We want to build our own bridge-type polishing machine for stone yards: one granite head that sweeps over a slab, and a table that tips up so a crane can lean the slab on it. Our customers now polish with hand-guided arms, and the finish depends on who is on shift. Plan on 60 machines a year. I'd like the build cost under €30,000, because small yards won't pay for a production line.

Slabs go up to 2.8 x 1.8 m and 10 to 100 mm thick. The table must carry 2 t, flat and while tipping, and reach at least 75 degrees within a minute. The head must cover the whole slab, press with up to 3 kN, and feed at 4 m/min or more in both directions. It has to take standard 140 mm Fickert abrasive blocks, which the operator changes on the machine. If a supply fails, the head mustn't drop. Whoever loads the slab needs a stop button as well as the operator.

The machine must fit a bay 6.5 m square, stay below 2.8 m even with the table up, and weigh less than 6 t without the slab. The yard gives us 380 V three-phase, 20 kW in all, water at 2 bar and air at 6 bar. Expect water and stone slurry everywhere, all day, so electrics to IP54. We can cast anchor plates into the floor, and the yard will fence the machine. Processes and suppliers are up to you.

**Design reasoning**

**What the slab and the yard ask for**

The head presses with 3 kN. Six 140 mm blocks lying from radius 58 to 198 work at a mean radius of 128 mm. If friction reaches 0.65, the drag adds up to 2 kN and the torque to 3,000 × 0.65 × 0.128 = 250 N·m. At a slab's edge, where only one side of the head bears, the 2 kN can push almost all one way. The other heavy case is lifting 2 t of slab from flat.

**Decisions**

1. **The bridge moves and the table stays.** A moving table would carry 2 t to and fro together with its tipping gear. An arm fixed at one end would bend by 0.55 mm under 3 kN at 2.8 m reach, with the same 300 × 300 × 12 tube. Carried at both ends over 5,050 mm, that tube bends by 3,000 × 5,050³ / (48 × 210,000 × 1.9×10⁸) = 0.20 mm. The beam is S355 hollow section.

2. **Long walls give the table room to tip.** The bridge travels 3,750 mm on walls 5,000 mm long. Parked at the rear, it leaves about 1.6 m between the table and the carriage, so the table swings free and a person can reach the head. The walls are S235 box sections and sheet, welded to plates in the floor. The rail beams on them are levelled with jack screws and shims.

3. **Wheels on ground bars carry the bridge.** Profile rails would also work here, but the head floats and presses with air, so it doesn't need their accuracy. The cost aim decides for four steel wheels on hardened C45 tracks. The left track is a hexagon bar that guides vee wheels; the right one is flat, so the span may grow with heat. Roll-up bands cover both. At full drive force the racks push the pinions up with 10 kN × tan 20° = 3.6 kN, so screw heads run 1 mm under an angle on each rail bed.

4. **One motor drives both ends of the bridge.** Two motors would need a second inverter and synchronising. Instead, a 30 mm cross shaft joins two module 3 pinions with 20 teeth. 1.1 kW at 1,420 rpm through 60:1 gives 74 mm/s and about 10 kN, against 2 kN of drag. The price is wind-up: with all the drag at the far end, that end lags by about 1.4 mm.

5. **The carriage runs on profile rails.** Here the loads tilt as well as press, and the rails lie high under bellows. Two size 35 rails and the rack sit on seats ground in one plane after welding. 0.75 kW through 50:1 gives 88 mm/s and 6 kN. Two bronze pads stand 0.1 mm off a ground band low on the beam and back up the carriage's front plate.

6. **The main motor hangs behind the beam.** Set directly on the spindle, a six-pole motor would turn the head at 970 rpm, or 20 m/s at its rim, and put 185 kg ahead of the beam. Behind the beam it balances the head. Four SPB belts from 160 to 280 mm pulleys give 554 rpm; 15 kW there is 258 N·m, or about 250 after the belts' losses. The pulley has its own bearings and drives the spindle through a sliding spline, so belt pull stays off the quill.

7. **Air presses the head down.** A screw would hold a position, but polishing needs a force. Two 80 mm cylinders have 10,050 mm² together, so 3 kN needs 3 bar even without the head's weight. At 5 bar they lift with 4.5 kN. Pilot checks hold the head if air fails. The chromed 160 mm quill slides in two bronze bushes; 2 kN of drag, with the head low, loads the lower one with about 10 kN, or 0.8 MPa. A nut on a threaded rod stops new blocks 2 mm above the deck. It also holds the head while blocks are changed, as trapped air could leak away. The head and quill, about 150 kg, and the cylinders' 6 kN at 6 bar then put 7.5 kN on the rod, or 89 MPa, and bend the 44 × 25 mm tongue of the plate under the quill at 7,500 × 105 / 4,583 = 172 MPa; its S355 yields at twice that.

8. **The blocks rock.** Fixed blocks on a flat disc spread 3 kN over their whole faces. Rocking ones bear on a line: 500 N on 140 mm, or 3.6 N/mm, and wear evenly. A still sun gear and a stepped planet turn a swash cam against the head at 0.24 of the spindle's speed, which rocks six shafts by about 6° each way, 133 times a minute, in an oil-filled iron bowl. Polyurethane cushions let the head tilt by 1.7° onto the slab. Tapered dovetails hold the blocks, which are knocked in and out.

9. **Two rams tip the table.** Flat is the worst place. Slab and table together, taken as 3,100 kg at 1,055 mm from the hinge, need 32.1 kN·m. Two 80 mm rams at 160 bar push with 161 kN at a lever of 226 mm, which gives 36.4 kN·m. Past about 76° the slab leans over the hinge and pulls, so both ports have load-holding valves and the feet are anchored. At 85° the slab's centre lies 0.21 m ahead of the feet, which with the table's share tips the frame by 4.3 kN·m; a 2 kN tug by the crane at 2.4 m adds 4.8 kN·m. The three rear M20 anchors, 2.1 m behind the feet's front edge, then hold 9.1 / 2.1 = 4.3 kN together, even without the frame's own weight. Two folding stops rise 53 mm above the deck to hold the slab's edge. The deck is 25 pine timbers, 3,200 × 2,000 mm, which are soft on stone and cheap to replace.

10. **Cables, hoses and stops.** Mains, air and water enter under a tray outside the right wall. One drag chain follows the bridge, and a second behind the beam follows the carriage. The cabinet rides on the bridge's right end. Stop buttons at the panel and at the loader's station act on both channels of a safety relay. The bridge's rear limit switch releases the tipping valve.

**How the pieces are made at 60 machines a year**

- Frames: sawn hollow sections and flat bar, laser-cut plates, welded and painted. They need drilling jigs, but no dies or moulds.
- Seats of the tracks, the guides and the carriage's rack: ground after welding, as welding bends them.
- Covers, trays, cabinet: laser-cut and bent.
- Shafts, pins, wheels: turned; the main bearing seats ground. Pinions and gears: hobbed, teeth induction-hardened.
- Spindle housing, head bowl and cap: sand-cast iron, where about half of a solid block or more would become chips. Block holders: investment-cast, for their tapered dovetail.
- Bought: motors, worm reducers, racks, rails, bearings, cylinders, rams, power pack, rotary union, chains, controls.

**Order of assembly and service**

1. Weld and fix the walls; fit tracks and racks to the rail beams; set these on the walls and level them.
2. Assemble the bridge. Line the trucks up on the beam, pour resin between the flanges, then dowel them. Hoist it on and fit the hold-down screws.
3. Fit the saddle, motor, housing and quill, then the head, which is built on a bench, then the belts and their guard.
4. Fit chains, cabinet and panel; then build the table and pin its rams.
5. In service, grease the quill, spline, nose bearings and table pins at nipples. To change blocks, park the bridge at the rear, lower the head until its depth nut rests on the guide, then lock the main switch off and shut the air cock, which vents the line. The motor slides 45 mm out to tension the belts.

**Check against the brief**

- Slab 2.8 × 1.8 m: met; the head covers the 3.2 × 2.0 m deck, corners included.
- Thickness 10 to 100 mm: met; the raised blocks stand 200 mm above the deck.
- Press 3 kN: met, at 3 bar.
- Feed 4 m/min: met; 4.5 for the bridge, 5.3 for the carriage.
- Table 2 t: lifting moment met at the flat position for a slab in the middle, with 13% in hand; not shown for one at the deck's rear edge, where 7% has to cover the friction of rams and pins and any error in the table's assumed mass. Both have to be worked out; frame to be load-tested.
- Tip 75° in a minute: met; 85°, with 6.0 l at 8 l/min taking 45 s.
- Fickert blocks, changed in place: met.
- Bay 6.5 m square: met; about 5.7 m wide and 5.8 m long over all travels, with the cabinet shut.
- Height 2.8 m: met; 2.45 m with the table up.
- Mass 6 t: met by estimate, 5.2 t; to be weighed.
- 20 kW: to be tested; the ratings add up to about 19.3 kW and losses come on top, but the pump's 2.2 kW isn't needed while polishing, so the controls must keep it off while the head turns.
- Head held when a supply fails, both stop buttons: provided; to be tested.
- Water at 2 bar and IP54: to be tested.
- €30,000: not costed; parts and working hours have to be priced before release. Wheels on bar tracks, the single bridge drive and frames without dies or moulds serve it.

Trade-off I accept: the cross shaft's wind-up.

**To be changed before release**

1. Near upright, the table depends on its valves. At 85° the rams' end stops keep it from going over, but only the valves keep a push from tipping it back. It needs a mechanical lock, and this need is missed. The lock has to engage by itself and let go at the loader's station, and it must either bear the 42 kN·m with which the rams can pull the table down or bar the pump. The model doesn't have it.
2. The yard's fence doesn't stop the machine when someone walks in. Its gates need safety locks that open only once the head has run down and both travels stand still, and that bar these, but not the loader's tipping, until the gates are shut; the panel, which rides inside the fence, has to move outside. This need is missed too: the standstill sensing, the locks' circuit and the panel's stand and cable have to be worked out. The model doesn't have these locks yet, and its panel still rides on the machine.

design.py (build123d, millimetres) builds the pieces and their assembly, and ends with product, the parts list, where each made piece names the folder of its shop programs. Part 1 of 6:

FILE: design.py
"""Bridge-type single-head stone polisher with a rocking granite head and a tilting table."""
import math
from functools import cache

from build123d import *


# ---- Directions and standards
RIGHT, LEFT, BACK, FRONT, UP, DOWN = (1, 0, 0), (-1, 0, 0), (0, 1, 0), (0, -1, 0), (0, 0, 1), (0, 0, -1)
SIDES = (-1, 1)
STAND, HANG = (Align.CENTER, Align.CENTER, Align.MIN), (Align.CENTER, Align.CENTER, Align.MAX)
CUT = Mode.SUBTRACT
PITCH = {3: 0.5, 4: 0.7, 5: 0.8, 6: 1, 8: 1.25, 10: 1.5, 12: 1.75, 14: 2, 16: 2, 20: 2.5, 22: 1.5, 45: 1.5, 50: 1.5, 60: 2, 70: 2, 80: 2}
FINE = 1.5  # the pitch of plug, glands and piston rods
TAP_DRILL = {3: 2.5, 4: 3.3, 5: 4.2, 6: 5, 8: 6.8, 10: 8.5, 12: 10.2, 14: 12, 16: 14, 20: 17.5}
CLEAR = {3: 3.4, 4: 4.5, 5: 5.5, 6: 6.6, 8: 9, 10: 11, 12: 13.5, 16: 17.5, 20: 22}  # ISO 273
FLATS = {5: 8, 6: 10, 8: 13, 10: 16, 12: 18, 14: 21, 16: 24, 20: 30}
HEX_HEAD = {8: 5.3, 10: 6.4, 12: 7.5, 14: 8.8, 16: 10, 20: 12.5}
WELD_NUT, WELD_PILOT = (9, 3.5), (6, 0.7)  # DIN 929 M4
NUT_H = {5: 4.7, 6: 5.2, 10: 8.4, 12: 10.8, 16: 14.8, 20: 18}
CAP_HEAD = {3: (5.5, 2.5), 4: (7, 3), 5: (8.5, 4), 6: (10, 5), 8: (13, 6), 10: (16, 8), 12: (18, 10)}  # head, key
WASHER = {8: (8.4, 16, 1.6), 10: (10.5, 20, 2), 14: (15, 28, 2.5), 16: (17, 30, 3), 20: (21, 37, 3)}  # ISO 7089
WIDE_WASHER = {6: (6.6, 22, 2), 12: (13, 37, 3), 20: (21, 60, 4)}  # ISO 7093; M6: ISO 7094
LOCK_NUT = {45: (65, 10), 50: (70, 11), 60: (80, 11), 70: (92, 12), 80: (105, 15)}  # DIN 981
KEY = {19: (6, 6, 3.5, 30), 24: (8, 7, 4, 40), 30: (8, 7, 4, 36), 35: (10, 8, 5, 80), 48: (14, 9, 5.5, 80), 55: (16, 10, 6, 36)}  # DIN 6885: width, height, depth in the shaft, length
SLIP, RUN, SPIGOT, SEAT, TIGHT = 0.02, 0.06, 0.1, 0.01, 0.05  # on the diameter: located, running, centred, in a bearing (k5), pressed
TOMMY = 5  # the hole for a bar that turns a round piece
BEND = 1.25  # inside bend radius, in thicknesses
NIPPLE, NIPPLE_TAPPED, GREASE_WAY = 6, 8, 5  # DIN 71412, and the drilling behind it
BEDDING = 5  # chocking resin, poured between beam and truck once the truck is lined up
GROUND = 0.4  # the slideway grinder takes this off the seats of guides, rack and tracks, and off the slide band, after welding
BREAK = 0.3  # cut edges that a hand meets are broken by this

# ---- Walls
SPAN = 5050
WALL_L, WALL_W, WALL_H, WALL_T = 5000, 200, 1040, 5
CHORD_H, SILL_Z, KNEE_Z, FOOT_W, FOOT_H = 120, 295, 210, 400, 80
PLATE, THICK = 10, 20  # the two usual plates
BAYS = 3
CHORD_L = WALL_L - 2 * PLATE
BAY = (CHORD_L - CHORD_H) / BAYS
POST_L = WALL_H - CHORD_H - SILL_Z
POST_YS = [PLATE + CHORD_H / 2 + k * BAY for k in range(BAYS + 1)]

# ---- Rail beams
RAIL_BEAM_L, BED_W, CORE = 4750, 160, (80, 160, 6)
BED_L, RAIL_Y = RAIL_BEAM_L - 2 * PLATE, RAIL_BEAM_L / 2
BASE_Z, PAD_SHIM, PAD_JACK = WALL_H + THICK, 4, 45  # the rail beam is levelled on jack screws, shimmed to suit and bolted down
BED_Z = BASE_Z + PLATE + CORE[1] + THICK  # the face that rail and rack lie on
PAD_L, PAD_BOLTS, PAD_YS = 120, 124, [200 + 890 * k for k in range(6)]
RIB_PITCH = 470
RIB_YS = [370 + RIB_PITCH * k for k in range(9)]
COVER_T, COVER_LIP, COVER_UP, COVER_DOWN = 2, 12, 36, 28
TRACK_W, TRACK_H, TRACK_L, TRACK_SINK, VEE = 40, 30, 4700, 19, 8
TRACK_Z, TRACK_SEAT_W = BED_Z - GROUND, 44
TRACK_SCREWS = [420 * (k - 5.5) for k in range(12)]
COVER_SCREWS = [920 * (k - 2.5) for k in range(6)]
BUFFER_D, BUFFER_UP, BUFFER_OUT, STOP_H = 30, 18, 38, 34
HOLD_DOWN, HOLD_DOWN_OUT, HOLD_DOWN_GAP, NOSE_TAB = (20, 30, 5), 77, 1, 32  # an angle on each bed, under which a screw's head runs at each end of the truck
HOLD_DOWN_UP, HOLD_DOWN_WAY = HOLD_DOWN[1] - HOLD_DOWN[2] - HOLD_DOWN_GAP - CAP_HEAD[12][0] / 2, CAP_HEAD[12][0] + 1
BAND_W, CLOTH = 156, 0.4
TRIP_X, TRIP_ZS, TRIP_D, TRIP_YS = 2410, (1180, 1120), 16, (130, 1380, 3100, 4350)
COLLAR_D, COLLAR_L, TRIP_EDGE = 64, 30, 22

# ---- Bridge; y counts from the beam's middle
BEAM_Y, BRIDGE_RANGE = 2200, (-1700, 2050)
BEAM, BEAM_L, BEAM_Z = (300, 300, 12), 4670, 1240
BEAM_TOP, BEAM_FACE = BEAM_Z + BEAM[1], BEAM[0] / 2
STRIP_L, STRIP_T, DOG_BAR_W, DOG_Z, SLIDE_BAND_W, SLIDE_Z = 4600, 12, 60, 1430, 80, 1305
SLIDE_BAR = 15  # stands proud of the dog bar, so that the thrust pads pass that as the saddle is lowered
SLIDE_T = SLIDE_BAR - GROUND
DOG_X, DOG_L, DOG_H, DOG_T, DOG_WAIST, DOG_EAR = 2036, 175, 100, 5, 52, 12
DOG_OUT, DOG_TONGUE, DOG_NECK = 85, 44, 16  # the bent tongue that the switch's roller meets
DOG_SPACER = (8.4, 14, STRIP_T)  # under each ear, beside the dog bar
DOG_BAR_XS, DOG_BAR_HOLE = [750 * k for k in range(-3, 4)], 10  # ISO 273 coarse
FLANGE_W, FLANGE_DROP, END_TOP, END_CHAMFER, LID_T = 430, 5, 1590, (50, 75), 8
FLANGE_BOLTS = [(-187, 115), (-187, 230), (187, 160), (187, 290)]
FLANGE_DOWEL, FLANGE_DOWELS = 12, [(-187, 172), (187, 225)]  # reamed together once the truck is lined up and bedded
END_X = BEAM_L / 2 + 2 * THICK  # where the cheeks begin
CHEEK_Z = 1225
TRUCK_W, TRUCK_H, TRUCK_L, TRUCK_T, TRUCK_Z = 190, 140, 840, 8, 1295
TRUCK_TOP, TRUCK_OUT = TRUCK_Z + TRUCK_H, SPAN / 2 + TRUCK_W / 2
WHEEL_D, WHEEL_W, WHEELBASE, AXLE_D = 130, 52, 640, 25
AXLE_Z = TRACK_Z + TRACK_H + WHEEL_D / 2
B6205, B6207, B6016, B7214, B6212 = (25, 52, 15), (35, 72, 17), (80, 125, 22), (70, 125, 24), (60, 110, 22)
WHEEL_SEAT = B6205[1] - 2 * SEAT  # N7, as the outer rings turn
WIPER_T, WIPER_DROP, WIPER_PLATE = 10, 8, (124, 3)
BAND_WAY, BAND_BEND, WIPER_LAND = (BAND_W + 4, 1.5), 6, 15  # the dust band slides round the wiper's edge and up a channel behind it
WIPER_SCREWS = [(s * 87, h) for s in SIDES for h in (45, 110)]
CASSETTE, CASSETTE_T, CASSETTE_CHEEK = (178, 95), 3, 60  # the frame of the dust band's spring roller
BAND_ROLL, BAND_ROLL_UP, BAND_AXLE = 46, 33, 12  # midway between floor and lid, as the roll grows toward the end of the travel
BAND_LID_H, BAND_LID_BACK, BAND_LID_LIP = 65, 70, 18

# ---- Travel drives; z counts along the pinion shaft from the pedestal's foot
MODULE, PINION_TEETH, PINION_W, PINION_L, PINION_HUB, SHAFT_D = 3, 20, 32, 46, 48, 30
PINION_R, RACK_PITCH, RACK, BACKLASH = MODULE * PINION_TEETH / 2, math.pi * MODULE, 30, 0.15
RACK_IN, BRIDGE_RACK_L, CARRIAGE_RACK_L = 50, 4015, 3430
SHIM, RACK_HOLE, RACK_SINK = 2, 10, (15, 9)  # shims set the bridge racks' mesh and line the pillow blocks up, wide holes set the carriage rack's mesh
PILLOW_H, PILLOW_BOLTS, PILLOW_FOOT = 42.9, 121, 17  # UCP206
PILLOW_XS = (-2400, -2200, 0, 2200, 2400)
CROSS_Y, CROSS_Z = BEAM_FACE + THICK + SHIM + PILLOW_H, BED_Z + SHIM + RACK - MODULE + PINION_R
BRIDGE_RACK_Y = BEAM_Y + CROSS_Y + 16 * RACK_PITCH
BRIDGE_RACK_BOLTS = [RIB_PITCH * k for k in range(-4, 5)]
CARRIAGE_RACK_SCREWS = [410 * k for k in range(-4, 5)]
COUPLING_X, COUPLING_D, COUPLING_L, COUPLING_PIN, COUPLING_PIN_AT = 2282, 55, 100, 10, 28
HOOD, HOOD_SCREW_UP, HOOD_SLOT, SHAFT_HOOD_XS, COUPLING_HOOD_XS = (100, 90), 62, 9, (32, 2168), (2232, 2328)
DRIVE_X, DRIVE_PLATE = TRUCK_OUT + PLATE, 160
PEDESTAL_D, PEDESTAL_H, PEDESTAL_FLOOR = 140, 68, 12
IEC_FLANGE, IEC_BOLTS, IEC_SPIGOT, IEC_T = 200, 165, 130, 12  # IEC 80 and 90 B5
WORM_CENTRES, REDUCER_W, REDUCER_REACH = 90, 130, 130  # worm reducer, size 090
REDUCER_MID, REDUCER_TOP = IEC_T + REDUCER_W / 2, IEC_T + REDUCER_W
BRIDGE_RATIO, CARRIAGE_RATIO = 60, 50
ENCODER_BORE, ENCODER_SCREWS = 12, 76
BRIDGE_HUB = SPAN / 2 - RACK_IN - PINION_W / 2 + PINION_L - DRIVE_X

# ---- Carriage; x counts from the spindle
CARRIAGE_X, CARRIAGE_REACH = 40, 1650
GUIDE_L, GUIDE_Y, GUIDE_PITCH, GUIDE_W, GUIDE_H, GUIDE_SINK, SEAT_W = 4000, 100, 80, 34, 29, 12, 50  # profile rail 35
GUIDE_SCREWS = [GUIDE_PITCH * (k + 0.5) - GUIDE_L / 2 for k in range(GUIDE_L // GUIDE_PITCH)]
BLOCK_X, BLOCK_H, BLOCK_HOLES, RISER = 230, 55, 50, (80, 70, 50 + GROUND)
SEAT_T, RACK_SEAT_W = THICK - GROUND, 20  # the rack's seat stands back from the pinion's tips
SEAT_Z = BEAM_TOP + SEAT_T
SADDLE_Z = SEAT_Z + BLOCK_H + RISER[2] + THICK
SADDLE_LEFT, SADDLE_RIGHT, SADDLE_FRONT, SADDLE_BACK = -515, 330, -180, 170
TAIL_W, TAIL_BACK, MOTOR_WINDOW, TAIL_RIB = 540, 1010, 360, (225, 140, 80)
APRON_T, APRON_W, APRON_Z, WING_ZS = 25, 630, 1215, (1490, 1590)
APRON_Y, APRON_SEAT, APRON_SEAT_W = SADDLE_FRONT - APRON_T, 1, 444  # the housing's seat is milled square to the risers after welding
THRUST_X, THRUST_Z, THRUST_D, THRUST_PLAY = 240, 1295, 45, 0.1
THRUST_PAD_T, THRUST_THREAD = -SADDLE_FRONT - BEAM_FACE - SLIDE_BAR - 2, 44
KEEPER_X, KEEPER_W, KEEPER_L, KEEPER_BOLTS, KEEPER_REACH = 220, 90, 115, 60, 95
PINION_X = -415
CARRIAGE_HUB = SEAT_Z + (RACK - PINION_W) / 2 + PINION_L - SADDLE_Z
CARRIAGE_RACK_X = CARRIAGE_X + PINION_X - 4 * RACK_PITCH
CARRIAGE_RACK_Y = PINION_R - MODULE + RACK  # the rack's back
RACK_SCREW_IN = 11.5
OVERRUN, CARRIAGE_BUFFER_Y = 10, -46
BELLOWS_W, BELLOWS_H, FOLD, PLEATS = 330, 103, 35, 54
SWITCH, SWITCH_SCREWS, LEVER, LEVER_LEAN = 30, (-18, 18), 54, 35
ROLLER_D, TRIP_TRAVEL, LEVER_SWING = 20, 15, 35  # at the end of each travel a collar or dog has turned the lever by 15 degrees
HANGER_X, HANGER_YS, HANGER_H = 2290, (-95, -30), 160

# ---- Spindle unit
SPINDLE_Y, LIFT_RANGE = -350, (-180, 60)
HOUSING_W, HOUSING_H, HOUSING_Z, HOUSING_WALL, HOUSING_CHAMFER = 250, 490, 1200, 18, 12
HOUSING_BACK, HOUSING_TOP = APRON_Y + APRON_SEAT - SPINDLE_Y, HOUSING_Z + HOUSING_H
EAR_W, EAR_T, EAR_BOLTS, LUG_T, LUG_R = 440, 26, [(s * 185, h) for s in SIDES for h in (50, 190, 330)], 46, 20
DRAFT = math.tan(math.radians(1.2))
BARREL_D, BARREL_SEAT, BARREL_FLANGE, BARREL_FLANGE_T, BARREL_BOLTS = 200, 50, 248, 12, 226
QUILL_D, QUILL_BORE, QUILL_PLAY, QUILL_L, QUILL_Z, QUILL_BOLTS = 160, 104, 0.2, 485, 1135, 143  # pressing the bushes in takes up half of the play
BUSH_D, BUSH_L, BUSH_GAP, QUILL_WIPER = 176, 80, 70, (160, 184, 10)
TAIL_UP, TAIL_FLOAT = 265, 2  # the tail bearing above the quill's end, and the room under it
SUPPORT_T, SUPPORT_D = 25, 200
SUPPORT_Z = QUILL_Z - SUPPORT_T
CYLINDER_X, CYLINDER_W, CYLINDER_L, CYLINDER_CAP, CYLINDER_BORE, CYLINDER_Z = 178, 96, 304, 36, 80, 1282  # ISO 21287
PISTON_ROD, PISTON_T, PISTON_HOME, ROD_THREAD = 25, 30, 13, 47
CLEVIS_Z, CLEVIS_PIN, CLEVIS_W = CYLINDER_Z + CYLINDER_L + 36, 16, 90  # ISO 15552 MP2
STOP_ROD_Y, STOP_ROD_L, ROD_GUIDE_Z, ROD_GUIDE, ROD_GUIDE_SCREWS, ROD_GUIDE_SCREW_UP = -205, 390, 1250, (70, 95, 50), 48, 10
DEPTH_NUT, DEPTH_NUT_Z = (36, 30), 1296
HANDWHEEL_D, HANDWHEEL_RIM, HANDWHEEL_HUB, HANDWHEEL_DISH, SPOKES, SPOKE_D = 110, (14, 15), (28, 18), 35, 3, 10
STOP_SET = -138  # nut and handwheel are wound up until new blocks stop 2 above the deck, and further as the blocks wear
WOUND_UP, BACKED_OFF = [360 * (ROD_GUIDE_Z + ROD_GUIDE[2] / 2 - DEPTH_NUT_Z - lift) / PITCH[12] for lift in (STOP_SET, LIFT_RANGE[0])]
HUB_Z, HUB_D, HUB_BORE, HUB_LAND, HUB_SPIGOT = HOUSING_TOP + BARREL_FLANGE_T, 150, 116, 36, 6
BREATHER_D, BREATHERS = 8, 164  # the room above the quill breathes through two holes under the pulley
SLEEVE_BEARING_Z = HUB_Z + 2
SLEEVE_Z, SLEEVE_BOLTS, SLEEVE_SPIGOT, SLEEVE_SPLINE_L = 1500, 102, 70, 80
SPLINE_MODULE, SPLINE_TEETH, SPLINE_ANGLE, SPLINE_PLAY, SPLINE_L = 2.5, 20, 25, 0.1, 256
WATER_BORE, SPINDLE_SEAL = 25, (80, 100, 10)
PIPE_D, PIPE_BORE, PIPE_L, PIPE_LEAD = 22, 19, 295, (0.7, 3)  # the pipe turns with the spindle, so that its seal only slides
GLAND_SEAL, GLAND_RING_L = (PIPE_D, 32, 7), 10
GLAND_DEPTH = GLAND_SEAL[2] + 1 + GLAND_RING_L
PULLEY_D, MOTOR_PULLEY_D, PULLEY_W, PULLEY_Z, PULLEY_WEB, PULLEY_RIM = 280, 160, 82, 1728, 12, 236
BELTS, GROOVE_PITCH, GROOVE_W, GROOVE_OVER, GROOVE_UNDER, GROOVE_ANGLE = 4, 19, 14, 3.5, 14, 38  # ISO 4183, SPB
BELT_ZS = [PULLEY_W / 2 + GROOVE_PITCH * (k - (BELTS - 1) / 2) for k in range(BELTS)]
BELT_CENTRES, MOTOR_HUB_D, MOTOR_HUB, PULLEY_SCREW_Z = 1103, 84, 18, -7.5  # SPB 2900: the motor hangs behind the chain's tray
MOTOR_Y = SPINDLE_Y + BELT_CENTRES
MOTOR_FLANGE, MOTOR_BOLTS, MOTOR_SPIGOT, MOTOR_FLANGE_T, MOTOR_SHAFT = 350, 300, 250, 18, (48, 110)  # IEC 180L B5
MOTOR_PLATE, MOTOR_PLATE_BOLTS, JACK_X, JACK_UP, JACK_L = (470, 360), (410, 220), 45, 12, 110
SLACKEN, STRETCH = 30, 45  # the motor slides in to take the belts, and out to tension them (ISO 155)
TAKE_UP, SLIDE_MID, JACK_GAP = SLACKEN + STRETCH, (STRETCH - SLACKEN) / 2, SLACKEN + 2
JACK_Y = MOTOR_Y - MOTOR_PLATE[1] / 2 - JACK_GAP - THICK
GUARD_W, GUARD_H, GUARD_Z, GUARD_T, GUARD_LID, GUARD_FEET = 335, 108, 1718, 2, 3, (-40, 140)
GUARD_FLOOR_Z, GUARD_TOP, GUARD_FOOT_OUT = HUB_Z + BARREL_FLANGE_T, GUARD_Z + GUARD_H + GUARD_LID, 19
UNION_D, UNION_H, UNION_PORT, UNION_NECK = 50, 80, 45, 8  # the rotary union: its height and its port above the guard, and its rotor's hexagon
WATER_THREAD, WATER_PITCH, WATER_THREAD_L, INLET_TAPPED, WATER_CORE = 26.44, 1.814, 12, 13, (24.5, 16)  # G3/4
INLET_FLANGE, INLET_PILOT, INLET_BOSS, INLET_NIPPLE_R = (124, 5), 4, (40, 30), 31
INLET_Z = PULLEY_Z + PULLEY_W
UNION_Z = INLET_Z + INLET_FLANGE[1]
GUARD_HOLE, GUARD_COLLAR, GUARD_COLLAR_SCREWS = 84, (116, 3), 100
PIPE_SOCKET, HOSE_COUPLING_L, EXTENSION_L = 15, 50, 55

# ---- Head
NOSE_D, NOSE_L, NOSE_THREAD = 55, 45, 50
NOSE_TUBE, NOSE_LAND, NOSE_PLAY = 36, 3, 0.3  # two short lands beside the O-ring let the head tilt 1.7 degrees
STEM_SEAT, STEM_FLATS, STEM_FLAT_L, STEM_THREAD, STEM_SPIGOT = 55, 48, 31, 45, 9  # a hexagon drives the bowl
CORD, CORD_GROOVE, STEM_RING, CAP_RING = 3, (4, 2.3), 55, 237  # O-rings; this groove squeezes them by 23%
NECK_D, NECK_Z, NECK_T, DRIVE_BOLTS, DRIVE_BOLT_D = 180, 1055, 15, 136, 20
STUD_BUSH = (DRIVE_BOLT_D, 28, NECK_T)  # the torque passes through these
CUSHION_D, CUSHION_L, SPRING_D, SPRING_WIRE, SPRING_FREE, SPRING_WASHER = 40, 45, 84, 6, 70, (92, 3)  # a cushion gives 330 N/mm
DISC_Z, DISC_T = NECK_Z - CUSHION_L, 20
STEM_D, STEM_BUSH = 60, (60, 65, 30)
BOWL_D, BOWL_Z, BOWL_H, BOWL_FLOOR, BOWL_HUB, BOWL_HUB_DROP = 290, 845, 95, 17, 88, 23
CAM_BEARING = (STEM_D, 85, 5)  # takes the 9 kN with which the six cranks press the cam down
BOWL_TOP, CHAMBER_Z, STEM_NUT_Z = BOWL_Z + BOWL_H, BOWL_Z + BOWL_FLOOR, BOWL_Z - BOWL_HUB_DROP
CAM_Z = CHAMBER_Z + CAM_BEARING[2]
CHAMBER, CHAMBER_R = 86, 20  # the six-sided oil chamber, from the axis to a flat
CAP_D, CAP_H, CAP_FLANGE, CAP_ROOM, CAP_BOLTS, OIL_PLUG = 244, 35, (280, 10), (228, 19), 262, 14
OIL_PLUG_R, DRAIN_R = 104, 85  # the oil is filled to the underside of the cap
ROCKERS, ROCKER_Z, ROCKER_D, ROCKER_BUSH, ROCKER_SEAL, ROCKER_PIN = 6, 888, 20, (20, 23, 20), (20, 35, 10), 6
HEAD_TURN = -95
CRANK_T, THROW, BALL_D, BALL_TIP, BALL_R, STUD_D = 15, 25, 20, 8, 45, 16
CRANK_EYE, STUD_FILLET = 13, 2
CRANK_R, STUD_NECK, STUD_SHANK = CHAMBER - 0.2 - CRANK_T, (11, 14), (STUD_D + 0.035, CRANK_T - 1)
SLIPPER_ARC, SLIPPER_SOLE, SLIPPER_SEAT, SLIPPER_R = 40, 2, 3, math.hypot(THROW, BALL_R)  # a pad spreads its ball's 1.6 kN over the groove's flank, at 2.4 MPa
CAM_D, CAM_ROOT, CAM_GROOVE, SWASH = 120, 82, BALL_D + 2 * SLIPPER_SOLE + 0.16, 3
GROOVE_Z = ROCKER_Z - CAM_Z
HEAD_MODULE, SUN_TEETH, WHEEL_TEETH, SMALL_TEETH, CAM_TEETH, GEAR_W = 1.5, 54, 46, 17, 83, 12
PLANET_R, PLANET_ANGLE, PLANET_PIN, PLANET_L = HEAD_MODULE * (SUN_TEETH + WHEEL_TEETH) / 2, 30, 14, 44
PLANET_BUSH, PLANET_SEAT, PLANET_CLIP = (PLANET_PIN, 16, 15), 24, (12, 1.45)  # DIN 6799 12
PLANET_Z = BOWL_TOP + CAP_ROOM[1] - PLANET_L - 0.5
SUN_Z, SUN_L, SUN_SEAL, SUN_FLATS, SUN_FLAT_L = PLANET_Z + PLANET_L - GEAR_W, 43, (75, 95, 10), 70, 9
TORQUE_R, TORQUE_EYE, TORQUE_ARM_T = 135, 16, 8  # the pin stands outside the cap, however far the head floats
TORQUE_BUSH, TORQUE_LIP = (TORQUE_EYE, 24, TORQUE_ARM_T), (28, 2)  # a lip on each side keeps the bush in the arm while the pin slides
ARM_R, ARM_T, ARM_D, ARM_W = BOWL_D / 2 + 0.3, 36, 70, 50
SHOE_RS, SHOE_W, SHOE_DROP = (85, 198), 76, (52, 80)
DOVETAIL, ABRASIVE_L, ABRASIVE_R, TOOL_DROP = (54, 48, 14), 140, 58, 118  # Fickert 140
FOOT_RS, FOOT_TAPER = (95, 195), 5  # its foot narrows outward: it is knocked in, and wedges tighter as the head spins

# ---- Table
TABLE_W, TABLE_D, DECK_Z, TIMBER = 3200, 2000, 630, (120, 80)
TIMBER_XS = sorted([0] + [s * (210 + 254 * k + h * 60) for s in SIDES for k in range(6) for h in SIDES])
BATTEN, BATTEN_IN, TIMBER_SCREW_IN, TIMBER_PILOT = (130, 5), 10, 115, 3.5
FRAME, FRAME_CAP, FRAME_GAP, LOWER_W = (80, 140, 6), 4, 30, 2580
FRAME_TOP = DECK_Z - TIMBER[1] - BATTEN[1]
UPPER_Z = FRAME_TOP - FRAME[1] / 2
LOWER_Z = UPPER_Z - FRAME[1] - FRAME_GAP
LEG, LEG_PITCH, TOE = (180, 80, 6), 1200, 60
LEG_XS = (-LEG_PITCH, 0, LEG_PITCH)
JOIST_XS = (*LEG_XS, *[s * (TABLE_W / 2 - FRAME[0] / 2 - FRAME_CAP) for s in SIDES])
TIMBER_SCREW_ASIDE = 45  # away from the nearest joist
TIMBER_SCREW_XS = [x + math.copysign(TIMBER_SCREW_ASIDE, min((x - joist for joist in JOIST_XS), key=abs)) for x in TIMBER_XS]
FRAME_YS = (FRAME[0] / 2, TABLE_D - FRAME[0] / 2)
LEAF, LEAF_BOLTS = (180, 134), (136, 76)
TILT_Y, TILT_Z, TILT = -55, 385, 85
PIN_D, KNUCKLE_R, KNUCKLE_W, FORK_GAP = 30, 30, 50, 52
PIN_GRIP, HINGE_BUSH = FORK_GAP + 2 * THICK, (PIN_D, 34, 40)
RAM_FOOT, RAM_HEAD = (1220, 90), (395, 440)  # y and z of the pins
RAM_BORE, RAM_ROD, RAM_TUBE, RAM_EYE, RAM_PISTON = 80, 45, 95, 80, 40
RAM_CLOSED, RAM_STROKE = 892, 600  # the pistons meet the glands at the full tilt
RAM_PIN, RAM_EYE_W, RAM_LUG_REACH, RAM_BEARER, BEARER_BEHIND = 35, 40, 55, (140, 140, 6), 30
RAM_GRIP = RAM_EYE_W + 2 + 2 * THICK
FINGER_X, FINGER_Z, FINGER_L, FINGER_W, FINGER_T, FINGER_UP = 665, 480, 220, 70, 18, 90
FINGER_DROP, FINGER_HEEL, TONGUE, FINGER_SWEEP, POCKET_DRAIN = 17, 20, (30, 37), 38, 8  # turned up, a finger drops on its slot, and its tongue locks in a notch
CRUSH_D, CRUSH_WALL = 25, 3.5  # tubes welded through the beams take the bolts' pull
FINGER_POCKET = ((-80, 30), (-70, 60))
PACK_AT, TABLE_SWITCH_X, TABLE_SWITCH, TABLE_SWITCH_SCREWS = (-600, 4400), -300, (68, 40, 20), 50  # the pack stands behind the head's reach, clear of the run-off

# ---- Drag chains and controls
CHAIN_W, CHAIN_H, CHAIN_PITCH, CHAIN_SIDE, CHAIN_TAB, CHAIN_SCREWS = 100, 54, 66, 6, (50, 4), 30
CHAIN_DROP = CHAIN_H / 2 + 1  # from the chain's middle to what its end brackets lie on
CHAIN_Y = 445  # the chain rolls behind the carriage's motor and the beam's end plates
CHAIN_START, CHAIN_Z, CHAIN_LOOP, CHAIN_HIGH, CHAIN_ARCH, CHAIN_SLOPE = -150, 1510, 175, 400, 2150, 21
CHAIN_SIN, CHAIN_COS = math.sin(math.radians(CHAIN_SLOPE)), math.cos(math.radians(CHAIN_SLOPE))
CHAIN_RISE = CHAIN_LOOP + CHAIN_ARCH - (CHAIN_ARCH - CHAIN_LOOP) * CHAIN_COS + CHAIN_HIGH * CHAIN_SIN
MAST_X, MAST, MAST_T, SHELF_L = -228, (80, 128, 490), 5, 80
CHAIN_END = MAST_X - MAST[0] / 2 - 10
CHAIN_LOW = CHAIN_START - CARRIAGE_X - CHAIN_END + (CHAIN_ARCH - CHAIN_LOOP) * CHAIN_SIN + CHAIN_HIGH * CHAIN_COS
TRAY, TRAY_T, BEAM_TRAY_L = (132, 36), 5, 4300
TRAY_ARM_XS, TRAY_ARM_ROOT, TRAY_ARM_TIP = [780 * (k - 2.5) for k in range(6)], 85, 25
CABLE_WAY, CABLE_WAY_Y, CABLE_WAY_Z = 40, 190, 1440  # the bridge drive's cables run through the tray's arms
SIDE_CHAIN_X, SIDE_CHAIN_Y, SIDE_CHAIN_Z, SIDE_CHAIN_LOOP, SIDE_CHAIN_LOW, SIDE_CHAIN_HIGH = 2750, 2600, 1110, 200, 1160, 900
SIDE_TRAY_YS, TRAY_BRACKET_YS = (480, 3100), (700, 1890, 3080)
CABINET, CABINET_X, CABINET_Y, CASE_T, CASE_LIP, CASE_CAP = (800, 670, 226), 2385, 225, 2, 32, 3
FLOOR_T, SILL, SILL_SCREW_IN, FOAM, FOAM_GAP, GLAND = 8, (25, 6), 9, 8, 5, 16  # spacers leave the foam squeezed by 37%
BEARER, BEARER_XS, BEARER_BOLTS = (40, 15, 330), (45, 150), 260
CHASSIS, CHASSIS_BOLTS = (730, 600, 5), (700, 560)
CHASSIS_Z = CASE_T + PLATE + CHASSIS[2]
BIG_INVERTER, SMALL_INVERTER = (180, 290, 185), (85, 160, 140)
BIG_INVERTER_AT, SMALL_INVERTER_ATS, BOARD_AT = (230, 85), [(70, 190), (-30, 190)], (-220, 190)  # on the chassis
BOARD, BOARD_HOLES, STANDOFF = (130, 80, 2), [(60 * s, 35 * t) for s in SIDES for t in SIDES] + [(10, 0)], 10
CHANNEL_XS, TERMINAL_Y, BOARD_SUPPLY = [-30 + 16 * k for k in range(6)], 34, (-59, 10.25)
DIN_L, DIN_ATS, DIN_SCREWS = 420, [(-110, 10), (-110, -170)], 400
ENTRY_X, ENTRY_Z, ENTRY_PITCH, ENTRY_HOLES = 230, 110, 34, (12, 10, 18, 12, 6, 12, 20, 5)
FAN, FAN_D, FAN_SCREWS, FILTER_W, FILTER_T = (225, 80), 215, 200, 250, 12  # 150 m3/h through both mats carry 600 W off at a rise of 10 K
FILTER_ATS, ISOLATOR_H = [(-190, 190), (30, 500)], 200  # the fan blows in by the first
DOOR_HINGE, HINGE_RIDGE, HINGE_PIN, DOOR_HS, LOCK_X, DOOR_OPEN = (16, 100), 12, (9, 28), (150, 520), -345, 180
STATION, STATION_Y = (70, 80, 60), 300  # stop and tilt buttons for the loader, outside the right wall
PANEL, PANEL_AT, PANEL_TURN, PANEL_HOOD = (360, 380, 165), (2615, -630, 1400), -70, 19
PANEL_ARM, PANEL_ARM_X, PANEL_ARM_Z, PANEL_WAY = (50, 50, 3), 2480, 1545, 30
PANEL_TERMINALS, PANEL_TERMINALS_AT = (30, 80, 25), (270, 50)
SCREEN, SCREEN_AT, METER, METER_ATS = (170, 152), (-56, 60), (80, 58), [(90, 114), (90, 36)]
SCREEN_WINDOW, METER_WINDOW, SCREEN_RIM, METER_RIM = (116, 88), (64, 42), 12, 6
SCREEN_SCREWS = [size - SCREEN_RIM for size in SCREEN]
BUTTON_HOLE = 22.5  # IEC 60947-5
BUTTON_ATS = [(-115, -50), (-50, -50), (15, -50), (-115, -115), (15, -115)]
RED_BUTTON_ATS, STOP_BUTTON_AT, JOYSTICK_AT = [(-50, -145)], (-62, -98), (75, -88)


# ======== Places and features
def at(x, y, z, axis=UP, ahead=None):
    """A place whose z points along axis; if that lies level, its y points up."""
    return Location(Plane((x, y, z), ahead or (RIGHT if axis[2] else (-axis[1], axis[0], 0)), axis))


FLIP = Rot(180, 0, 0)


def ring(d, count, z=0, start=0, axis=UP):
    return [Rot(0, 0, start + 360 * k / count) * at(d / 2, 0, z, axis) for k in range(count)]


def four(size, z=0, axis=UP):
    return [at(s * size[0] / 2, t * size[1] / 2, z, axis) for s in SIDES for t in SIDES]


def on(frames, places):
    return [frame * place for frame in frames for place in places]


def about(size):
    return -size / 2, size / 2


def block(x, y, z, mode=Mode.ADD):
    with Locations((sum(x) / 2, sum(y) / 2, sum(z) / 2)):
        Box(x[1] - x[0], y[1] - y[0], z[1] - z[0], mode=mode)


def boss(d, height, *places):
    with Locations(*(places or [Pos()])):
        Cylinder(d / 2, height, align=STAND)


def holes(d, depth, places):
    with Locations(*places):
        Cylinder(d / 2, depth, align=HANG, mode=CUT)


def sockets(d, pilot, depth, places):
    """A hole opened out with a larger drill, whose point leaves a cone."""
    holes(d, depth, places)
    with Locations(*on(places, [Pos(0, 0, -depth)])):
        Cone(pilot / 2 - 1, d / 2, 0.3 * (d - pilot + 2), align=HANG, mode=CUT)


def blind_threads(d, depth, places):
    holes(d, depth, places)
    holes(TAP_DRILL[d], depth + 2 * PITCH[d], places)


def grease_way(place, depth):
    holes(NIPPLE, NIPPLE_TAPPED, [place])
    holes(GREASE_WAY, depth, [place])


def outline(points, plane=Plane.XY, radius=0):
    with BuildSketch() as sketch:
        Polygon(*points, align=None)
        if radius:
            fillet(sketch.vertices(), radius)
    face = sketch.sketch.face()
    return plane * (face if face.normal_at().Z > 0 else -face)


def rectangle(x, y, z=0, radius=0):
    return outline([(x[0], y[0]), (x[1], y[0]), (x[1], y[1]), (x[0], y[1])], Plane.XY.offset(z), radius)


def hexagon(flats, z=0, radius=0, start=0):
    corner = flats / math.sqrt(3)
    return outline([(corner * math.cos(math.radians(a)), corner * math.sin(math.radians(a))) for a in range(start, 360 + start, 60)], Plane.XY.offset(z), radius)


def eye(radius, first, *others):
    """A lug: round about the origin, with tangents out to its corners, which follow anticlockwise."""
    def touch(point, way):
        angle = math.atan2(point[1], point[0]) + way * math.acos(radius / math.hypot(*point))
        return radius * math.cos(angle), radius * math.sin(angle)
    with BuildSketch() as sketch:
        with BuildLine():
            edge = Polyline(touch(first, -1), first, *others, touch(others[-1], 1))
            TangentArc(edge @ 1, edge @ 0, tangent=edge % 1)
        make_face()
    return sketch.sketch


def hollow(size):
    """A cold-formed hollow section, EN 10219."""
    w, h, t = size
    with BuildSketch() as sketch:
        RectangleRounded(w, h, 2 * t)
        RectangleRounded(w - 2 * t, h - 2 * t, t, mode=CUT)
    return sketch.sketch


def folded(line, t, plane=Plane.XY):
    """The section of a bent sheet: the metal lies left of the line."""
    points = [Vector(p) for p in line]
    normals = [(b - a).normalized().rotate(Axis.Z, 90) for a, b in zip(points, points[1:])]
    pairs = list(zip(normals[:1] + normals, normals + normals[-1:]))
    others = [p + (m + n) * t / (1 + m.dot(n)) for p, (m, n) in zip(points, pairs)]
    with BuildSketch() as sketch:
        Polygon(*[(p.X, p.Y) for p in points + others[::-1]], align=None)
        for p, q, (m, n) in list(zip(points, others, pairs))[1:-1]:
            outer, inner = (p, q) if m.cross(n).Z > 0 else (q, p)
            fillet(sketch.vertices().sort_by_distance(inner)[0], BEND * t)
            fillet(sketch.vertices().sort_by_distance(outer)[0], BEND * t + t)
    return plane * sketch.sketch


def break_edges(sheet, t, edge):
    """Chamfers both sides of a cut piece's rim; with edge = 0 it stays the blank that the laser leaves."""
    skins = [face for face in sheet.faces() if all(abs(side.length - t) > 0.001 for side in face.edges())]
    sides = [side for face in skins for side in face.outer_wire().edges()]
    if edge:
        chamfer([side for side in sides if sides.count(side) == 1], edge)


def turned(outside, inside=(), start=0, edge=0.5):
    """Half the section of a turned piece from its steps (diameter, length) along z, with the edges chamfered."""
    def side(steps, way):
        points, z = [], start
        for k, (d, length) in enumerate(steps):
            drops = [way * (d - steps[j][0]) / 2 if 0 <= j < len(steps) else math.inf for j in (k - 1, k + 1)]
            r, top = d / 2, z + length
            points += [(r - way * edge, z), (r, z + edge)] if drops[0] > edge and d else [(r, z)]
            points += [(r, top - edge), (r - way * edge, top)] if drops[1] > edge and d else [(r, top)]
            z = top
        return points
    points = side(outside, 1) + side(inside or [(0, sum(length for _, length in outside))], -1)[::-1]
    return outline([p for p, q in zip(points, points[1:] + points[:1]) if math.dist(p, q) > 1e-6], Plane.XZ)


def bearing_seat(size, deeper=0):
    """J6, for an outer ring that stands still."""
    return size[1], size[2] + deeper


def thread_relief(d):
    return d - 1.5 * PITCH[d], 2 * PITCH[d]


def tip_d(module, teeth):
    return module * (teeth + 2)


def flank(module, teeth, angle, backlash, radii):
    """Radius and half angle of points on an involute tooth."""
    base = module * teeth / 2 * math.cos(math.radians(angle))
    def unwound(r):
        return math.tan(a := math.acos(min(base / r, 1))) - a
    return [(r, (math.pi / 2 - backlash / module) / teeth + unwound(module * teeth / 2) - unwound(r)) for r in radii]


def tooth_gaps(module, teeth, z, angle=20, backlash=BACKLASH):
    """What the hob takes out; a tooth stands on +x."""
    root, tip = module * (teeth / 2 - 1.25), tip_d(module, teeth) / 2 + 0.1
    low = max(root, module * teeth / 2 * math.cos(math.radians(angle)))
    side = [(r * math.cos(math.pi / teeth - a), r * math.sin(math.pi / teeth - a)) for r, a in flank(module, teeth, angle, backlash, [root, low, 0.6 * low + 0.4 * tip, tip])]
    with BuildSketch() as gap:
        with BuildLine():
            Polyline((root, 0), *side[:2 if low > root else 1])
            ThreePointArc(*side[1:])
            Line(side[-1], (tip + 1, 0))
            mirror(about=Plane.XZ)
        make_face()
    face = gap.sketch.face()
    return [Pos(0, 0, z) * Rot(0, 0, 360 * (k + 0.5) / teeth) * (face if face.normal_at().Z > 0 else -face) for k in range(teeth)]


def spline_hole():
    """The corners of the broached spline."""
    radius = SPLINE_MODULE * SPLINE_TEETH / 2
    side = flank(SPLINE_MODULE, SPLINE_TEETH, SPLINE_ANGLE, -0.05, [radius + SPLINE_MODULE * f for f in (-0.95, -0.3, 0.4, 1.04)])
    tooth = [(r, -a) for r, a in side] + side[::-1]
    return [(r * math.cos(a + 2 * math.pi * k / SPLINE_TEETH), r * math.sin(a + 2 * math.pi * k / SPLINE_TEETH)) for k in range(SPLINE_TEETH) for r, a in tooth]


def key_place(d, z):
    return at(d / 2 - KEY[d][2], 0, z, RIGHT, UP)


def key_outline(d, place=Pos()):
    with BuildSketch() as sketch:
        SlotOverall(KEY[d][3], KEY[d][0])
    return place * sketch.sketch


def keyway_top(d):
    return d / 2 + KEY[d][1] - KEY[d][2] + 0.3


def hub_keyway(d, z):
    block((0, keyway_top(d)), about(KEY[d][0]), z, CUT)


def shaft_keyway(d, z):
    extrude(key_outline(d, key_place(d, z)), KEY[d][1], mode=CUT)


def cross_hole(d, z, reach):
    holes(d, 2 * reach, [at(0, reach, z, BACK)])


def make_tube(size, length):
    with BuildPart() as tube:
        extrude(hollow(size), length / 2, both=True)
    return tube.part


def make_bar(w, t, length, d=0, stations=(), across=(0,)):
    """Flat bar along z, lying on y = 0, with a row of holes through it."""
    with BuildPart() as bar:
        extrude(rectangle(about(w), (0, t)), length / 2, both=True)
        if d:
            holes(d, t, [at(x, t, z, BACK) for z in stations for x in across])
    return bar.part


def make_plate(w, h, t, radius=0, edge=0):
    with BuildPart() as plate:
        extrude(rectangle(about(w), about(h), radius=radius), t)
        break_edges(plate, t, edge)
    return plate.part


def make_sleeve(bore, d, length, edge=0.3):
    with BuildPart() as sleeve:
        revolve(turned([(d, length)], [(bore, length)], edge=edge))
    return sleeve.part


def make_headed_pin(d, grip):
    """A pin whose M20 end takes washer and nut."""
    with BuildPart() as pin:
        revolve(turned([(round(d) + 10, 8), (d, grip - 1.5), thread_relief(20), (20, 26)], start=-8, edge=1))
    return pin.part


# ======== Walls
def make_wall_chord():
    return make_tube((WALL_W, CHORD_H, WALL_T), CHORD_L)


def make_wall_post():
    return make_tube((WALL_W, CHORD_H, WALL_T), POST_L)


def make_wall_sole():
    return make_plate(FOOT_W, CHORD_L, WALL_T)


def make_wall_panel():
    return make_plate(BAY - CHORD_H, POST_L, WALL_T)


def make_wall_rib():
    half = [(FOOT_W / 2 - 15, WALL_T), (FOOT_W / 2 - 15, FOOT_H), (WALL_W / 2 - 10, SILL_Z - CHORD_H)]
    with BuildPart() as rib:
        extrude(outline(half + [(-x, y) for x, y in half[::-1]]), PLATE)
    return rib.part


def make_wall_skirt():
    with BuildPart() as skirt:
        extrude(folded([(FOOT_W / 2, WALL_T), (FOOT_W / 2, FOOT_H), (WALL_W / 2 + 4, KNEE_Z)], WALL_T), CHORD_L / 2, both=True)
    return skirt.part


def make_wall_end(edge=BREAK):
    half = [(FOOT_W / 2, 0), (FOOT_W / 2, FOOT_H), (WALL_W / 2, KNEE_Z + WALL_T), (WALL_W / 2, WALL_H)]
    with BuildPart() as end:
        extrude(outline(half + [(-x, y) for x, y in half[::-1]]), PLATE)
        break_edges(end, PLATE, edge)
    return end.part


def make_level_pad():
    return make_bar(BED_W, THICK - PAD_SHIM, PAD_L, 12, [0], about(PAD_BOLTS))


def make_shim(w, h, t, d, pitch):
    with BuildPart() as shim:
        add(make_plate(w, h, t, 3))
        holes(d, t, ring(pitch, 2, t))
    return shim.part


def make_level_shim():
    return make_shim(BED_W, PAD_L / 2, PAD_SHIM, CLEAR[12], PAD_BOLTS)


# ======== Rail beams
def make_rail_base():
    with BuildPart() as base:
        add(make_bar(BED_W, PLATE, BED_L, CLEAR[12], [y - RAIL_Y for y in PAD_YS], about(PAD_BOLTS)))
        holes(12, PLATE, [at(x, PLATE, y + PAD_JACK - RAIL_Y, BACK) for y in PAD_YS for x in about(PAD_BOLTS)])
    return base.part


def make_rail_core():
    return make_tube(CORE, BED_L)


def make_rail_rib():
    return make_bar((BED_W - CORE[0]) / 2, PLATE, CORE[1])


def make_rail_bed():
    with BuildPart() as bed:
        extrude(rectangle(about(BED_W), about(THICK)), BED_L / 2, both=True)
        block(about(TRACK_SEAT_W), (THICK / 2 - GROUND, THICK / 2), about(BED_L), CUT)
        holes(8, THICK, [at(0, THICK / 2, z, BACK) for z in TRACK_SCREWS])
        holes(CLEAR[8], THICK, [at(s * RACK_IN, THICK / 2, BRIDGE_RACK_Y - RAIL_Y + z, BACK) for s in SIDES for z in BRIDGE_RACK_BOLTS])  # the inner row takes the rack, the outer drains the bed
        blind_threads(5, 12, [at(s * BED_W / 2, 0, z, (s, 0, 0)) for s in SIDES for z in COVER_SCREWS])
    return bed.part


def make_hold_down_rail():
    """The screws go in through its side, with the bridge at its place of assembly."""
    w, h, t = HOLD_DOWN
    with BuildPart() as rail:
        extrude(outline([(0, 0), (w, 0), (w, t), (t, t), (t, h), (0, h)]), BED_L / 2, both=True)
        holes(HOLD_DOWN_WAY, t, [at(0, h - HOLD_DOWN_UP, s * (BEAM_Y - RAIL_Y + y), LEFT) for s in SIDES for y in about(TRUCK_L - THICK)])
    return rail.part


def make_rail_end():
    height = BED_Z + COVER_UP - BASE_Z
    with BuildPart() as end:
        extrude(rectangle(about(BED_W + 2 * COVER_T), (0, height)), PLATE)
        blind_threads(5, 12, [at(s * RACK_IN, height, PLATE / 2, BACK) for s in SIDES])
    return end.part


def make_band_clamp():
    return make_bar(12, 3, BAND_W, CLEAR[5], about(2 * RACK_IN))


def make_rail_cover(edge=BREAK):
    with BuildPart() as cover:
        extrude(folded([(COVER_T, -COVER_DOWN), (COVER_T, COVER_UP), (COVER_T - COVER_LIP, COVER_UP)], COVER_T), BED_L / 2, both=True)
        break_edges(cover, COVER_T, edge)
        holes(CLEAR[5], COVER_T, [at(COVER_T, -THICK / 2, z, RIGHT) for z in COVER_SCREWS])
    return cover.part


def make_track(section):
    with BuildPart() as track:
        extrude(section, TRACK_L / 2, both=True)
        with Locations(*[at(0, TRACK_H, z, BACK) for z in TRACK_SCREWS]):
            CounterSinkHole(CLEAR[8] / 2, TRACK_SINK / 2, TRACK_H, 90)  # ISO 10642 M8, sunk 0.5
    return track.part


def make_flat_track():
    return make_track(rectangle(about(TRACK_W), (0, TRACK_H)))


def make_vee_track():
    return make_track(Pos(0, TRACK_H / 2) * hexagon(TRACK_H))


def make_rack_shim():
    with BuildPart() as shim:
        add(make_plate(RACK, 120, SHIM))
        holes(CLEAR[8], SHIM, [Pos(0, 0, SHIM)])
    return shim.part


def make_stop_block():
    return make_bar(BUFFER_D, THICK, STOP_H, 8, [BUFFER_UP - STOP_H / 2])


def make_carriage_stop():
    with BuildPart() as stop:
        block(about(BUFFER_D), (-BUFFER_UP, STOP_H - BUFFER_UP), (-4 * THICK, 0))
        blind_threads(8, THICK + 1, [Pos()])
    return stop.part


TRIP_SCREWS = [at(0, z - TRIP_ZS[0] - s * TRIP_EDGE, PLATE / 2, (0, -s, 0)) for s, z in zip(SIDES, TRIP_ZS)]


def make_trip_bracket():
    with BuildPart() as bracket:
        extrude(rectangle((-14, SPAN / 2 - CORE[0] / 2 - TRIP_X), (TRIP_ZS[1] - TRIP_ZS[0] - TRIP_EDGE, TRIP_EDGE)), PLATE)
        holes(TRIP_D + 0.3, PLATE, [Pos(0, z - TRIP_ZS[0], PLATE) for z in TRIP_ZS])
        holes(5, TRIP_EDGE, TRIP_SCREWS)
    return bracket.part


def make_trip_rod():
    with BuildPart() as rod:
        Cylinder(TRIP_D / 2, TRIP_YS[-1] - TRIP_YS[0] + 40)
    return rod.part


def make_trip_collar():
    with BuildPart() as collar:
        revolve(turned([(COLLAR_D, COLLAR_L)], [(TRIP_D + 0.2, COLLAR_L)], -COLLAR_L / 2, 1))
        holes(8, COLLAR_D / 2, [at(0, COLLAR_D / 2, 0, BACK)])
    return collar.part


def tray_earth(end):
    return at(TRAY[0] / 2, 20, end - 50, RIGHT, DOWN)


def make_tray(span, threads, edge):
    w, h = TRAY
    with BuildPart() as tray:
        extrude(folded([(-w / 2, h - TRAY_T), (-w / 2, -TRAY_T), (w / 2, -TRAY_T), (w / 2, h - TRAY_T)], TRAY_T, Plane.XY.offset(span[0])), span[1] - span[0])
        break_edges(tray, TRAY_T, edge)
        holes(5, TRAY_T, [at(x, 0, z, BACK) for x, z in threads])
        holes(CLEAR[6], TRAY_T, [tray_earth(span[1])])
    return tray.part


SUPPLY_ATS, UNIT_SCREWS, UNIT_TAB = [(20, 395), (-34, 250), (2, 250)], 100, 5  # mains, water and air, under the side tray

def make_side_tray(edge=BREAK):
    units = [(-x, y + s * UNIT_SCREWS / 2) for x, y in SUPPLY_ATS for s in SIDES]
    with BuildPart() as tray:
        add(make_tray([y - SIDE_CHAIN_Y for y in SIDE_TRAY_YS], [(x, -CHAIN_TAB[0] / 2) for x in about(CHAIN_SCREWS)] + units, edge))
        extrude(outline([(-46, 30), (46, 30), (46, 160), (-46, 160)], Plane.XZ, 10), TRAY_T, mode=CUT)  # the supply lines come up here
    return tray.part


def make_tray_bracket():
    reach, top = SIDE_CHAIN_X + TRAY[0] / 2 - SPAN / 2 - WALL_W / 2, SIDE_CHAIN_Z - CHAIN_DROP - TRAY_T - WALL_H
    with BuildPart() as bracket:
        extrude(outline([(0, 10 - CHORD_H), (reach, top - 25), (reach, top), (0, top)]), TRUCK_T)
    return bracket.part


# ======== Bridge
def hoods(span):
    return [at(s * sum(span) / 2, BEAM_FACE, CROSS_Z, RIGHT) for s in SIDES]


def hood_screws(span):
    reach = span[1] - span[0] - 40
    gaps = math.ceil(reach / 750)
    return [at(COVER_T, HOOD_SCREW_UP, reach * (k / gaps - 0.5), RIGHT) for k in range(gaps + 1)]


BEAM_PLACE = at(0, 0, BEAM_Z + BEAM[1] / 2, RIGHT)
HOOD_SCREWS = [place for span in (SHAFT_HOOD_XS, COUPLING_HOOD_XS) for place in on(hoods(span), hood_screws(span))]
DOG_BAR_SCREWS = [at(x, -BEAM_FACE - STRIP_T, DOG_Z, FRONT) for x in DOG_BAR_XS]
DOGS = [at(s * DOG_X, -BEAM_FACE - STRIP_T, DOG_Z, (0, 0, -s), (s, 0, 0)) for s in SIDES]
DOG_SCREWS = on([at(DOG_NECK + DOG_L / 2, DOG_T, 0, BACK)], four((DOG_L - 2 * DOG_EAR, DOG_H - 2 * DOG_EAR)))


def make_beam():
    with BuildPart() as beam:
        add(make_tube(BEAM, BEAM_L))
        holes(5, COVER_T + BEAM[2], on([BEAM_PLACE.inverse()], HOOD_SCREWS))
        holes(8, DOG_T + STRIP_T + BEAM[2], on([BEAM_PLACE.inverse()], DOG_BAR_SCREWS + on(DOGS, DOG_SCREWS)))
    return beam.part


def make_hood(span, edge=0):
    reach, h = HOOD[0], HOOD[1] / 2
    with BuildPart() as hood:
        extrude(folded([(0, HOOD_SCREW_UP + 10), (0, h), (reach, h), (reach, -h), (5, -h)], COVER_T), (span[1] - span[0]) / 2, both=True)
        break_edges(hood, COVER_T, edge)
        with BuildSketch(*[Plane(place) for place in hood_screws(span)]):
            SlotOverall(HOOD_SLOT, CLEAR[5], rotation=90)
        extrude(amount=-COVER_T, mode=CUT)
    return hood.part


def make_shaft_cover(edge=BREAK):
    return make_hood(SHAFT_HOOD_XS, edge)


def make_coupling_cover():
    return make_hood(COUPLING_HOOD_XS)


def make_guide_seat():
    """Both seats and the rack's are ground in one plane on the welded beam."""
    return make_bar(SEAT_W, SEAT_T, GUIDE_L, 8, GUIDE_SCREWS)


def make_rack_seat():
    return make_bar(RACK_SEAT_W, SEAT_T, CARRIAGE_RACK_L, 8, CARRIAGE_RACK_SCREWS)


def make_dog_bar():
    return make_bar(DOG_BAR_W, STRIP_T, STRIP_L, DOG_BAR_HOLE, DOG_BAR_XS)


def make_slide_band():
    return make_bar(SLIDE_BAND_W, SLIDE_T, STRIP_L)


def make_trip_dog():
    """A waisted plate with an ear for each bolt; it straddles the dog bar."""
    shoulder, notch = DOG_L / 2 - 2 * DOG_EAR, (DOG_H - DOG_WAIST) / 2
    quarter = [(DOG_L / 2, DOG_H / 2), (shoulder, DOG_H / 2), (shoulder - notch, DOG_WAIST / 2)]
    half = quarter + [(-x, z) for x, z in quarter[::-1]]
    with BuildPart() as dog:
        extrude(Pos(DOG_NECK + DOG_L / 2, 0) * outline(half + [(-x, -z) for x, z in half], Plane.XZ, DOG_EAR), -DOG_T)
        extrude(folded([(0, DOG_OUT), (0, 0), (DOG_NECK, 0)], DOG_T), DOG_TONGUE / 2, both=True)
        fillet(dog.edges().filter_by(Axis.X).group_by(Axis.Y)[-1], DOG_T)
        holes(CLEAR[8], DOG_T, DOG_SCREWS)
    return dog.part


def make_end_plate(hole, t, crown=(), edge=0):
    """The two plates that bolt beam and truck together; the notch lets the cross shaft by."""
    w, top, notch = FLANGE_W / 2, END_TOP - BEAM_Z, (CROSS_Y - 35, CROSS_Z + 35 - BEAM_Z)
    with BuildPart() as plate:
        extrude(outline([(-w, -FLANGE_DROP), (notch[0], -FLANGE_DROP), notch, (w, notch[1]), (w, top), *crown, (-w, top)], radius=10), t)
        break_edges(plate, t, edge)
        holes(hole, t, [Pos(x, y, t) for x, y in FLANGE_BOLTS])
        holes(FLANGE_DOWEL, t, [Pos(x, y, t) for x, y in FLANGE_DOWELS])
    return plate.part


def make_beam_flange(edge=BREAK):
    return make_end_plate(CLEAR[20], THICK - BEDDING, [(-s * (BELLOWS_W / 2 + 5), BEAM[1] + BELLOWS_H + 7) for s in SIDES], edge)


def make_flange_bed():
    return make_end_plate(CLEAR[20], BEDDING)


def make_end_wall(edge=BREAK):
    return make_end_plate(20, THICK, edge=edge)


def cheek_outline():
    """From the corner of the end wall and the truck's top."""
    inner, outer, top = TRUCK_OUT - TRUCK_W - END_X, TRUCK_OUT - END_X, END_TOP - TRUCK_TOP
    return [(0, CHEEK_Z - TRUCK_TOP), (inner, CHEEK_Z - TRUCK_TOP), (inner, 0), (outer, 0), (outer, top - END_CHAMFER[1]), (outer - END_CHAMFER[0], top), (0, top)]


def make_front_cheek():
    with BuildPart() as cheek:
        extrude(outline(cheek_outline()), THICK / 2, both=True)
    return cheek.part


def make_panel_cheek():
    with BuildPart() as cheek:
        add(make_front_cheek())
        holes(PANEL_WAY, THICK, [Pos(PANEL_ARM_X - END_X, PANEL_ARM_Z - TRUCK_TOP, THICK / 2)])
    return cheek.part


def make_rear_cheek():
    with BuildPart() as cheek:
        add(make_front_cheek())
        holes(14, THICK, [Pos(PILLOW_XS[-1] - END_X, CROSS_Z + z - TRUCK_TOP, THICK / 2) for z in about(PILLOW_BOLTS)])
    return cheek.part


def make_end_lid():
    with BuildPart() as lid:
        extrude(folded(cheek_outline()[3:], LID_T), BEAM_FACE, both=True)
        holes(PANEL_WAY, LID_T, [at(PANEL_ARM_X - END_X, END_TOP - TRUCK_TOP, 0, BACK)])
    return lid.part


CASSETTE_SCREWS = [at(x, TRUCK_H + CASSETTE_T + COVER_T, 9 - CASSETTE[1], BACK) for x in about(90)]
PINION_COVER, PINION_COVER_SCREWS = at(-TRUCK_W / 2, 32, CROSS_Y, LEFT, UP), ring(100, 2, COVER_T)


def make_truck(edge=BREAK):
    w = TRUCK_W / 2
    with BuildPart() as truck:
        extrude(folded([(w, 0), (w, TRUCK_H), (-w, TRUCK_H), (-w, 0)], TRUCK_T), TRUCK_L / 2 - THICK, both=True)
        break_edges(truck, TRUCK_T, edge)
        holes(AXLE_D, TRUCK_W, [at(w, AXLE_Z - TRUCK_Z, z, RIGHT) for z in about(WHEELBASE)])
        holes(72, TRUCK_W, [at(w, CROSS_Z - TRUCK_Z, CROSS_Y, RIGHT)])  # the pinion goes in here
        block((-w, w), (0, CROSS_Z - TRUCK_Z), (CROSS_Y - 36, CROSS_Y + 36), CUT)
        holes(5, COVER_T + CASSETTE_T + TRUCK_T, on([Rot(0, a, 0) * Pos(0, 0, TRUCK_L / 2) for a in (0, 180)], CASSETTE_SCREWS))
        holes(5, COVER_T + TRUCK_T, on([PINION_COVER], PINION_COVER_SCREWS))
    return truck.part


def make_pinion_cover():
    with BuildPart() as cover:
        add(make_plate(120, 64, COVER_T, 5))
        holes(CLEAR[5], COVER_T, PINION_COVER_SCREWS)
    return cover.part


HOLD_DOWN_SCREW = at(BUFFER_OUT + NOSE_TAB / 2, BED_Z + HOLD_DOWN_UP - TRUCK_Z, 0, RIGHT)


def make_truck_nose():
    with BuildPart() as nose:
        extrude(rectangle(about(TRUCK_W), (0, TRUCK_H)), THICK / 2, both=True)
        fillet(nose.edges().filter_by(Axis.Z).group_by(Axis.Y)[-1], TRUCK_T)
        block((BUFFER_OUT - NOSE_TAB / 2, BUFFER_OUT + NOSE_TAB / 2), (BED_Z + 3 - TRUCK_Z, 0), about(THICK))  # meets the buffer
        holes(12, NOSE_TAB, [HOLD_DOWN_SCREW])
        holes(5, THICK, [Pos(x, y, THICK / 2) for x, y in WIPER_SCREWS])
    return nose.part


def wiper_blank():
    with BuildPart() as blank:
        block(about(TRUCK_W), (-WIPER_DROP, TRUCK_H), (0, WIPER_T))
        holes(CLEAR[5], WIPER_T, [Pos(x, y, WIPER_T) for x, y in WIPER_SCREWS])
    return blank.part


def make_wiper():
    with BuildPart() as wiper:
        add(wiper_blank())
        block(about(BAND_WAY[0]), (0, TRUCK_H), (0, BAND_WAY[1]), CUT)
        block(about(TRUCK_W), (-WIPER_DROP, WIPER_LAND), (0, BAND_WAY[1]), CUT)
        fillet(wiper.edges().filter_by(Axis.X).group_by(Axis.Y)[0].sort_by(Axis.Z)[0], BAND_BEND)
    return wiper.part


def make_wiper_plate():
    h, t = WIPER_PLATE
    with BuildPart() as plate:
        extrude(rectangle(about(TRUCK_W), (TRUCK_H - h, TRUCK_H), radius=4), t)
        holes(CLEAR[5], t, [Pos(x, y, t) for x, y in WIPER_SCREWS])
    return plate.part


def make_band_lid():
    """Roofs the dust band's roller, and leaves the band open to the front."""
    foot, top, front = TRUCK_H + CASSETTE_T + COVER_T, TRUCK_H + BAND_LID_H, WIPER_T + WIPER_PLATE[1]
    with BuildPart() as lid:
        extrude(folded([(front, top - BAND_LID_LIP), (front, top), (-BAND_LID_BACK, top), (-BAND_LID_BACK, foot), (-CASSETTE[1], foot)], COVER_T, Plane.ZY), TRUCK_W / 2, both=True)
        holes(CLEAR[5], COVER_T, CASSETTE_SCREWS)
    return lid.part
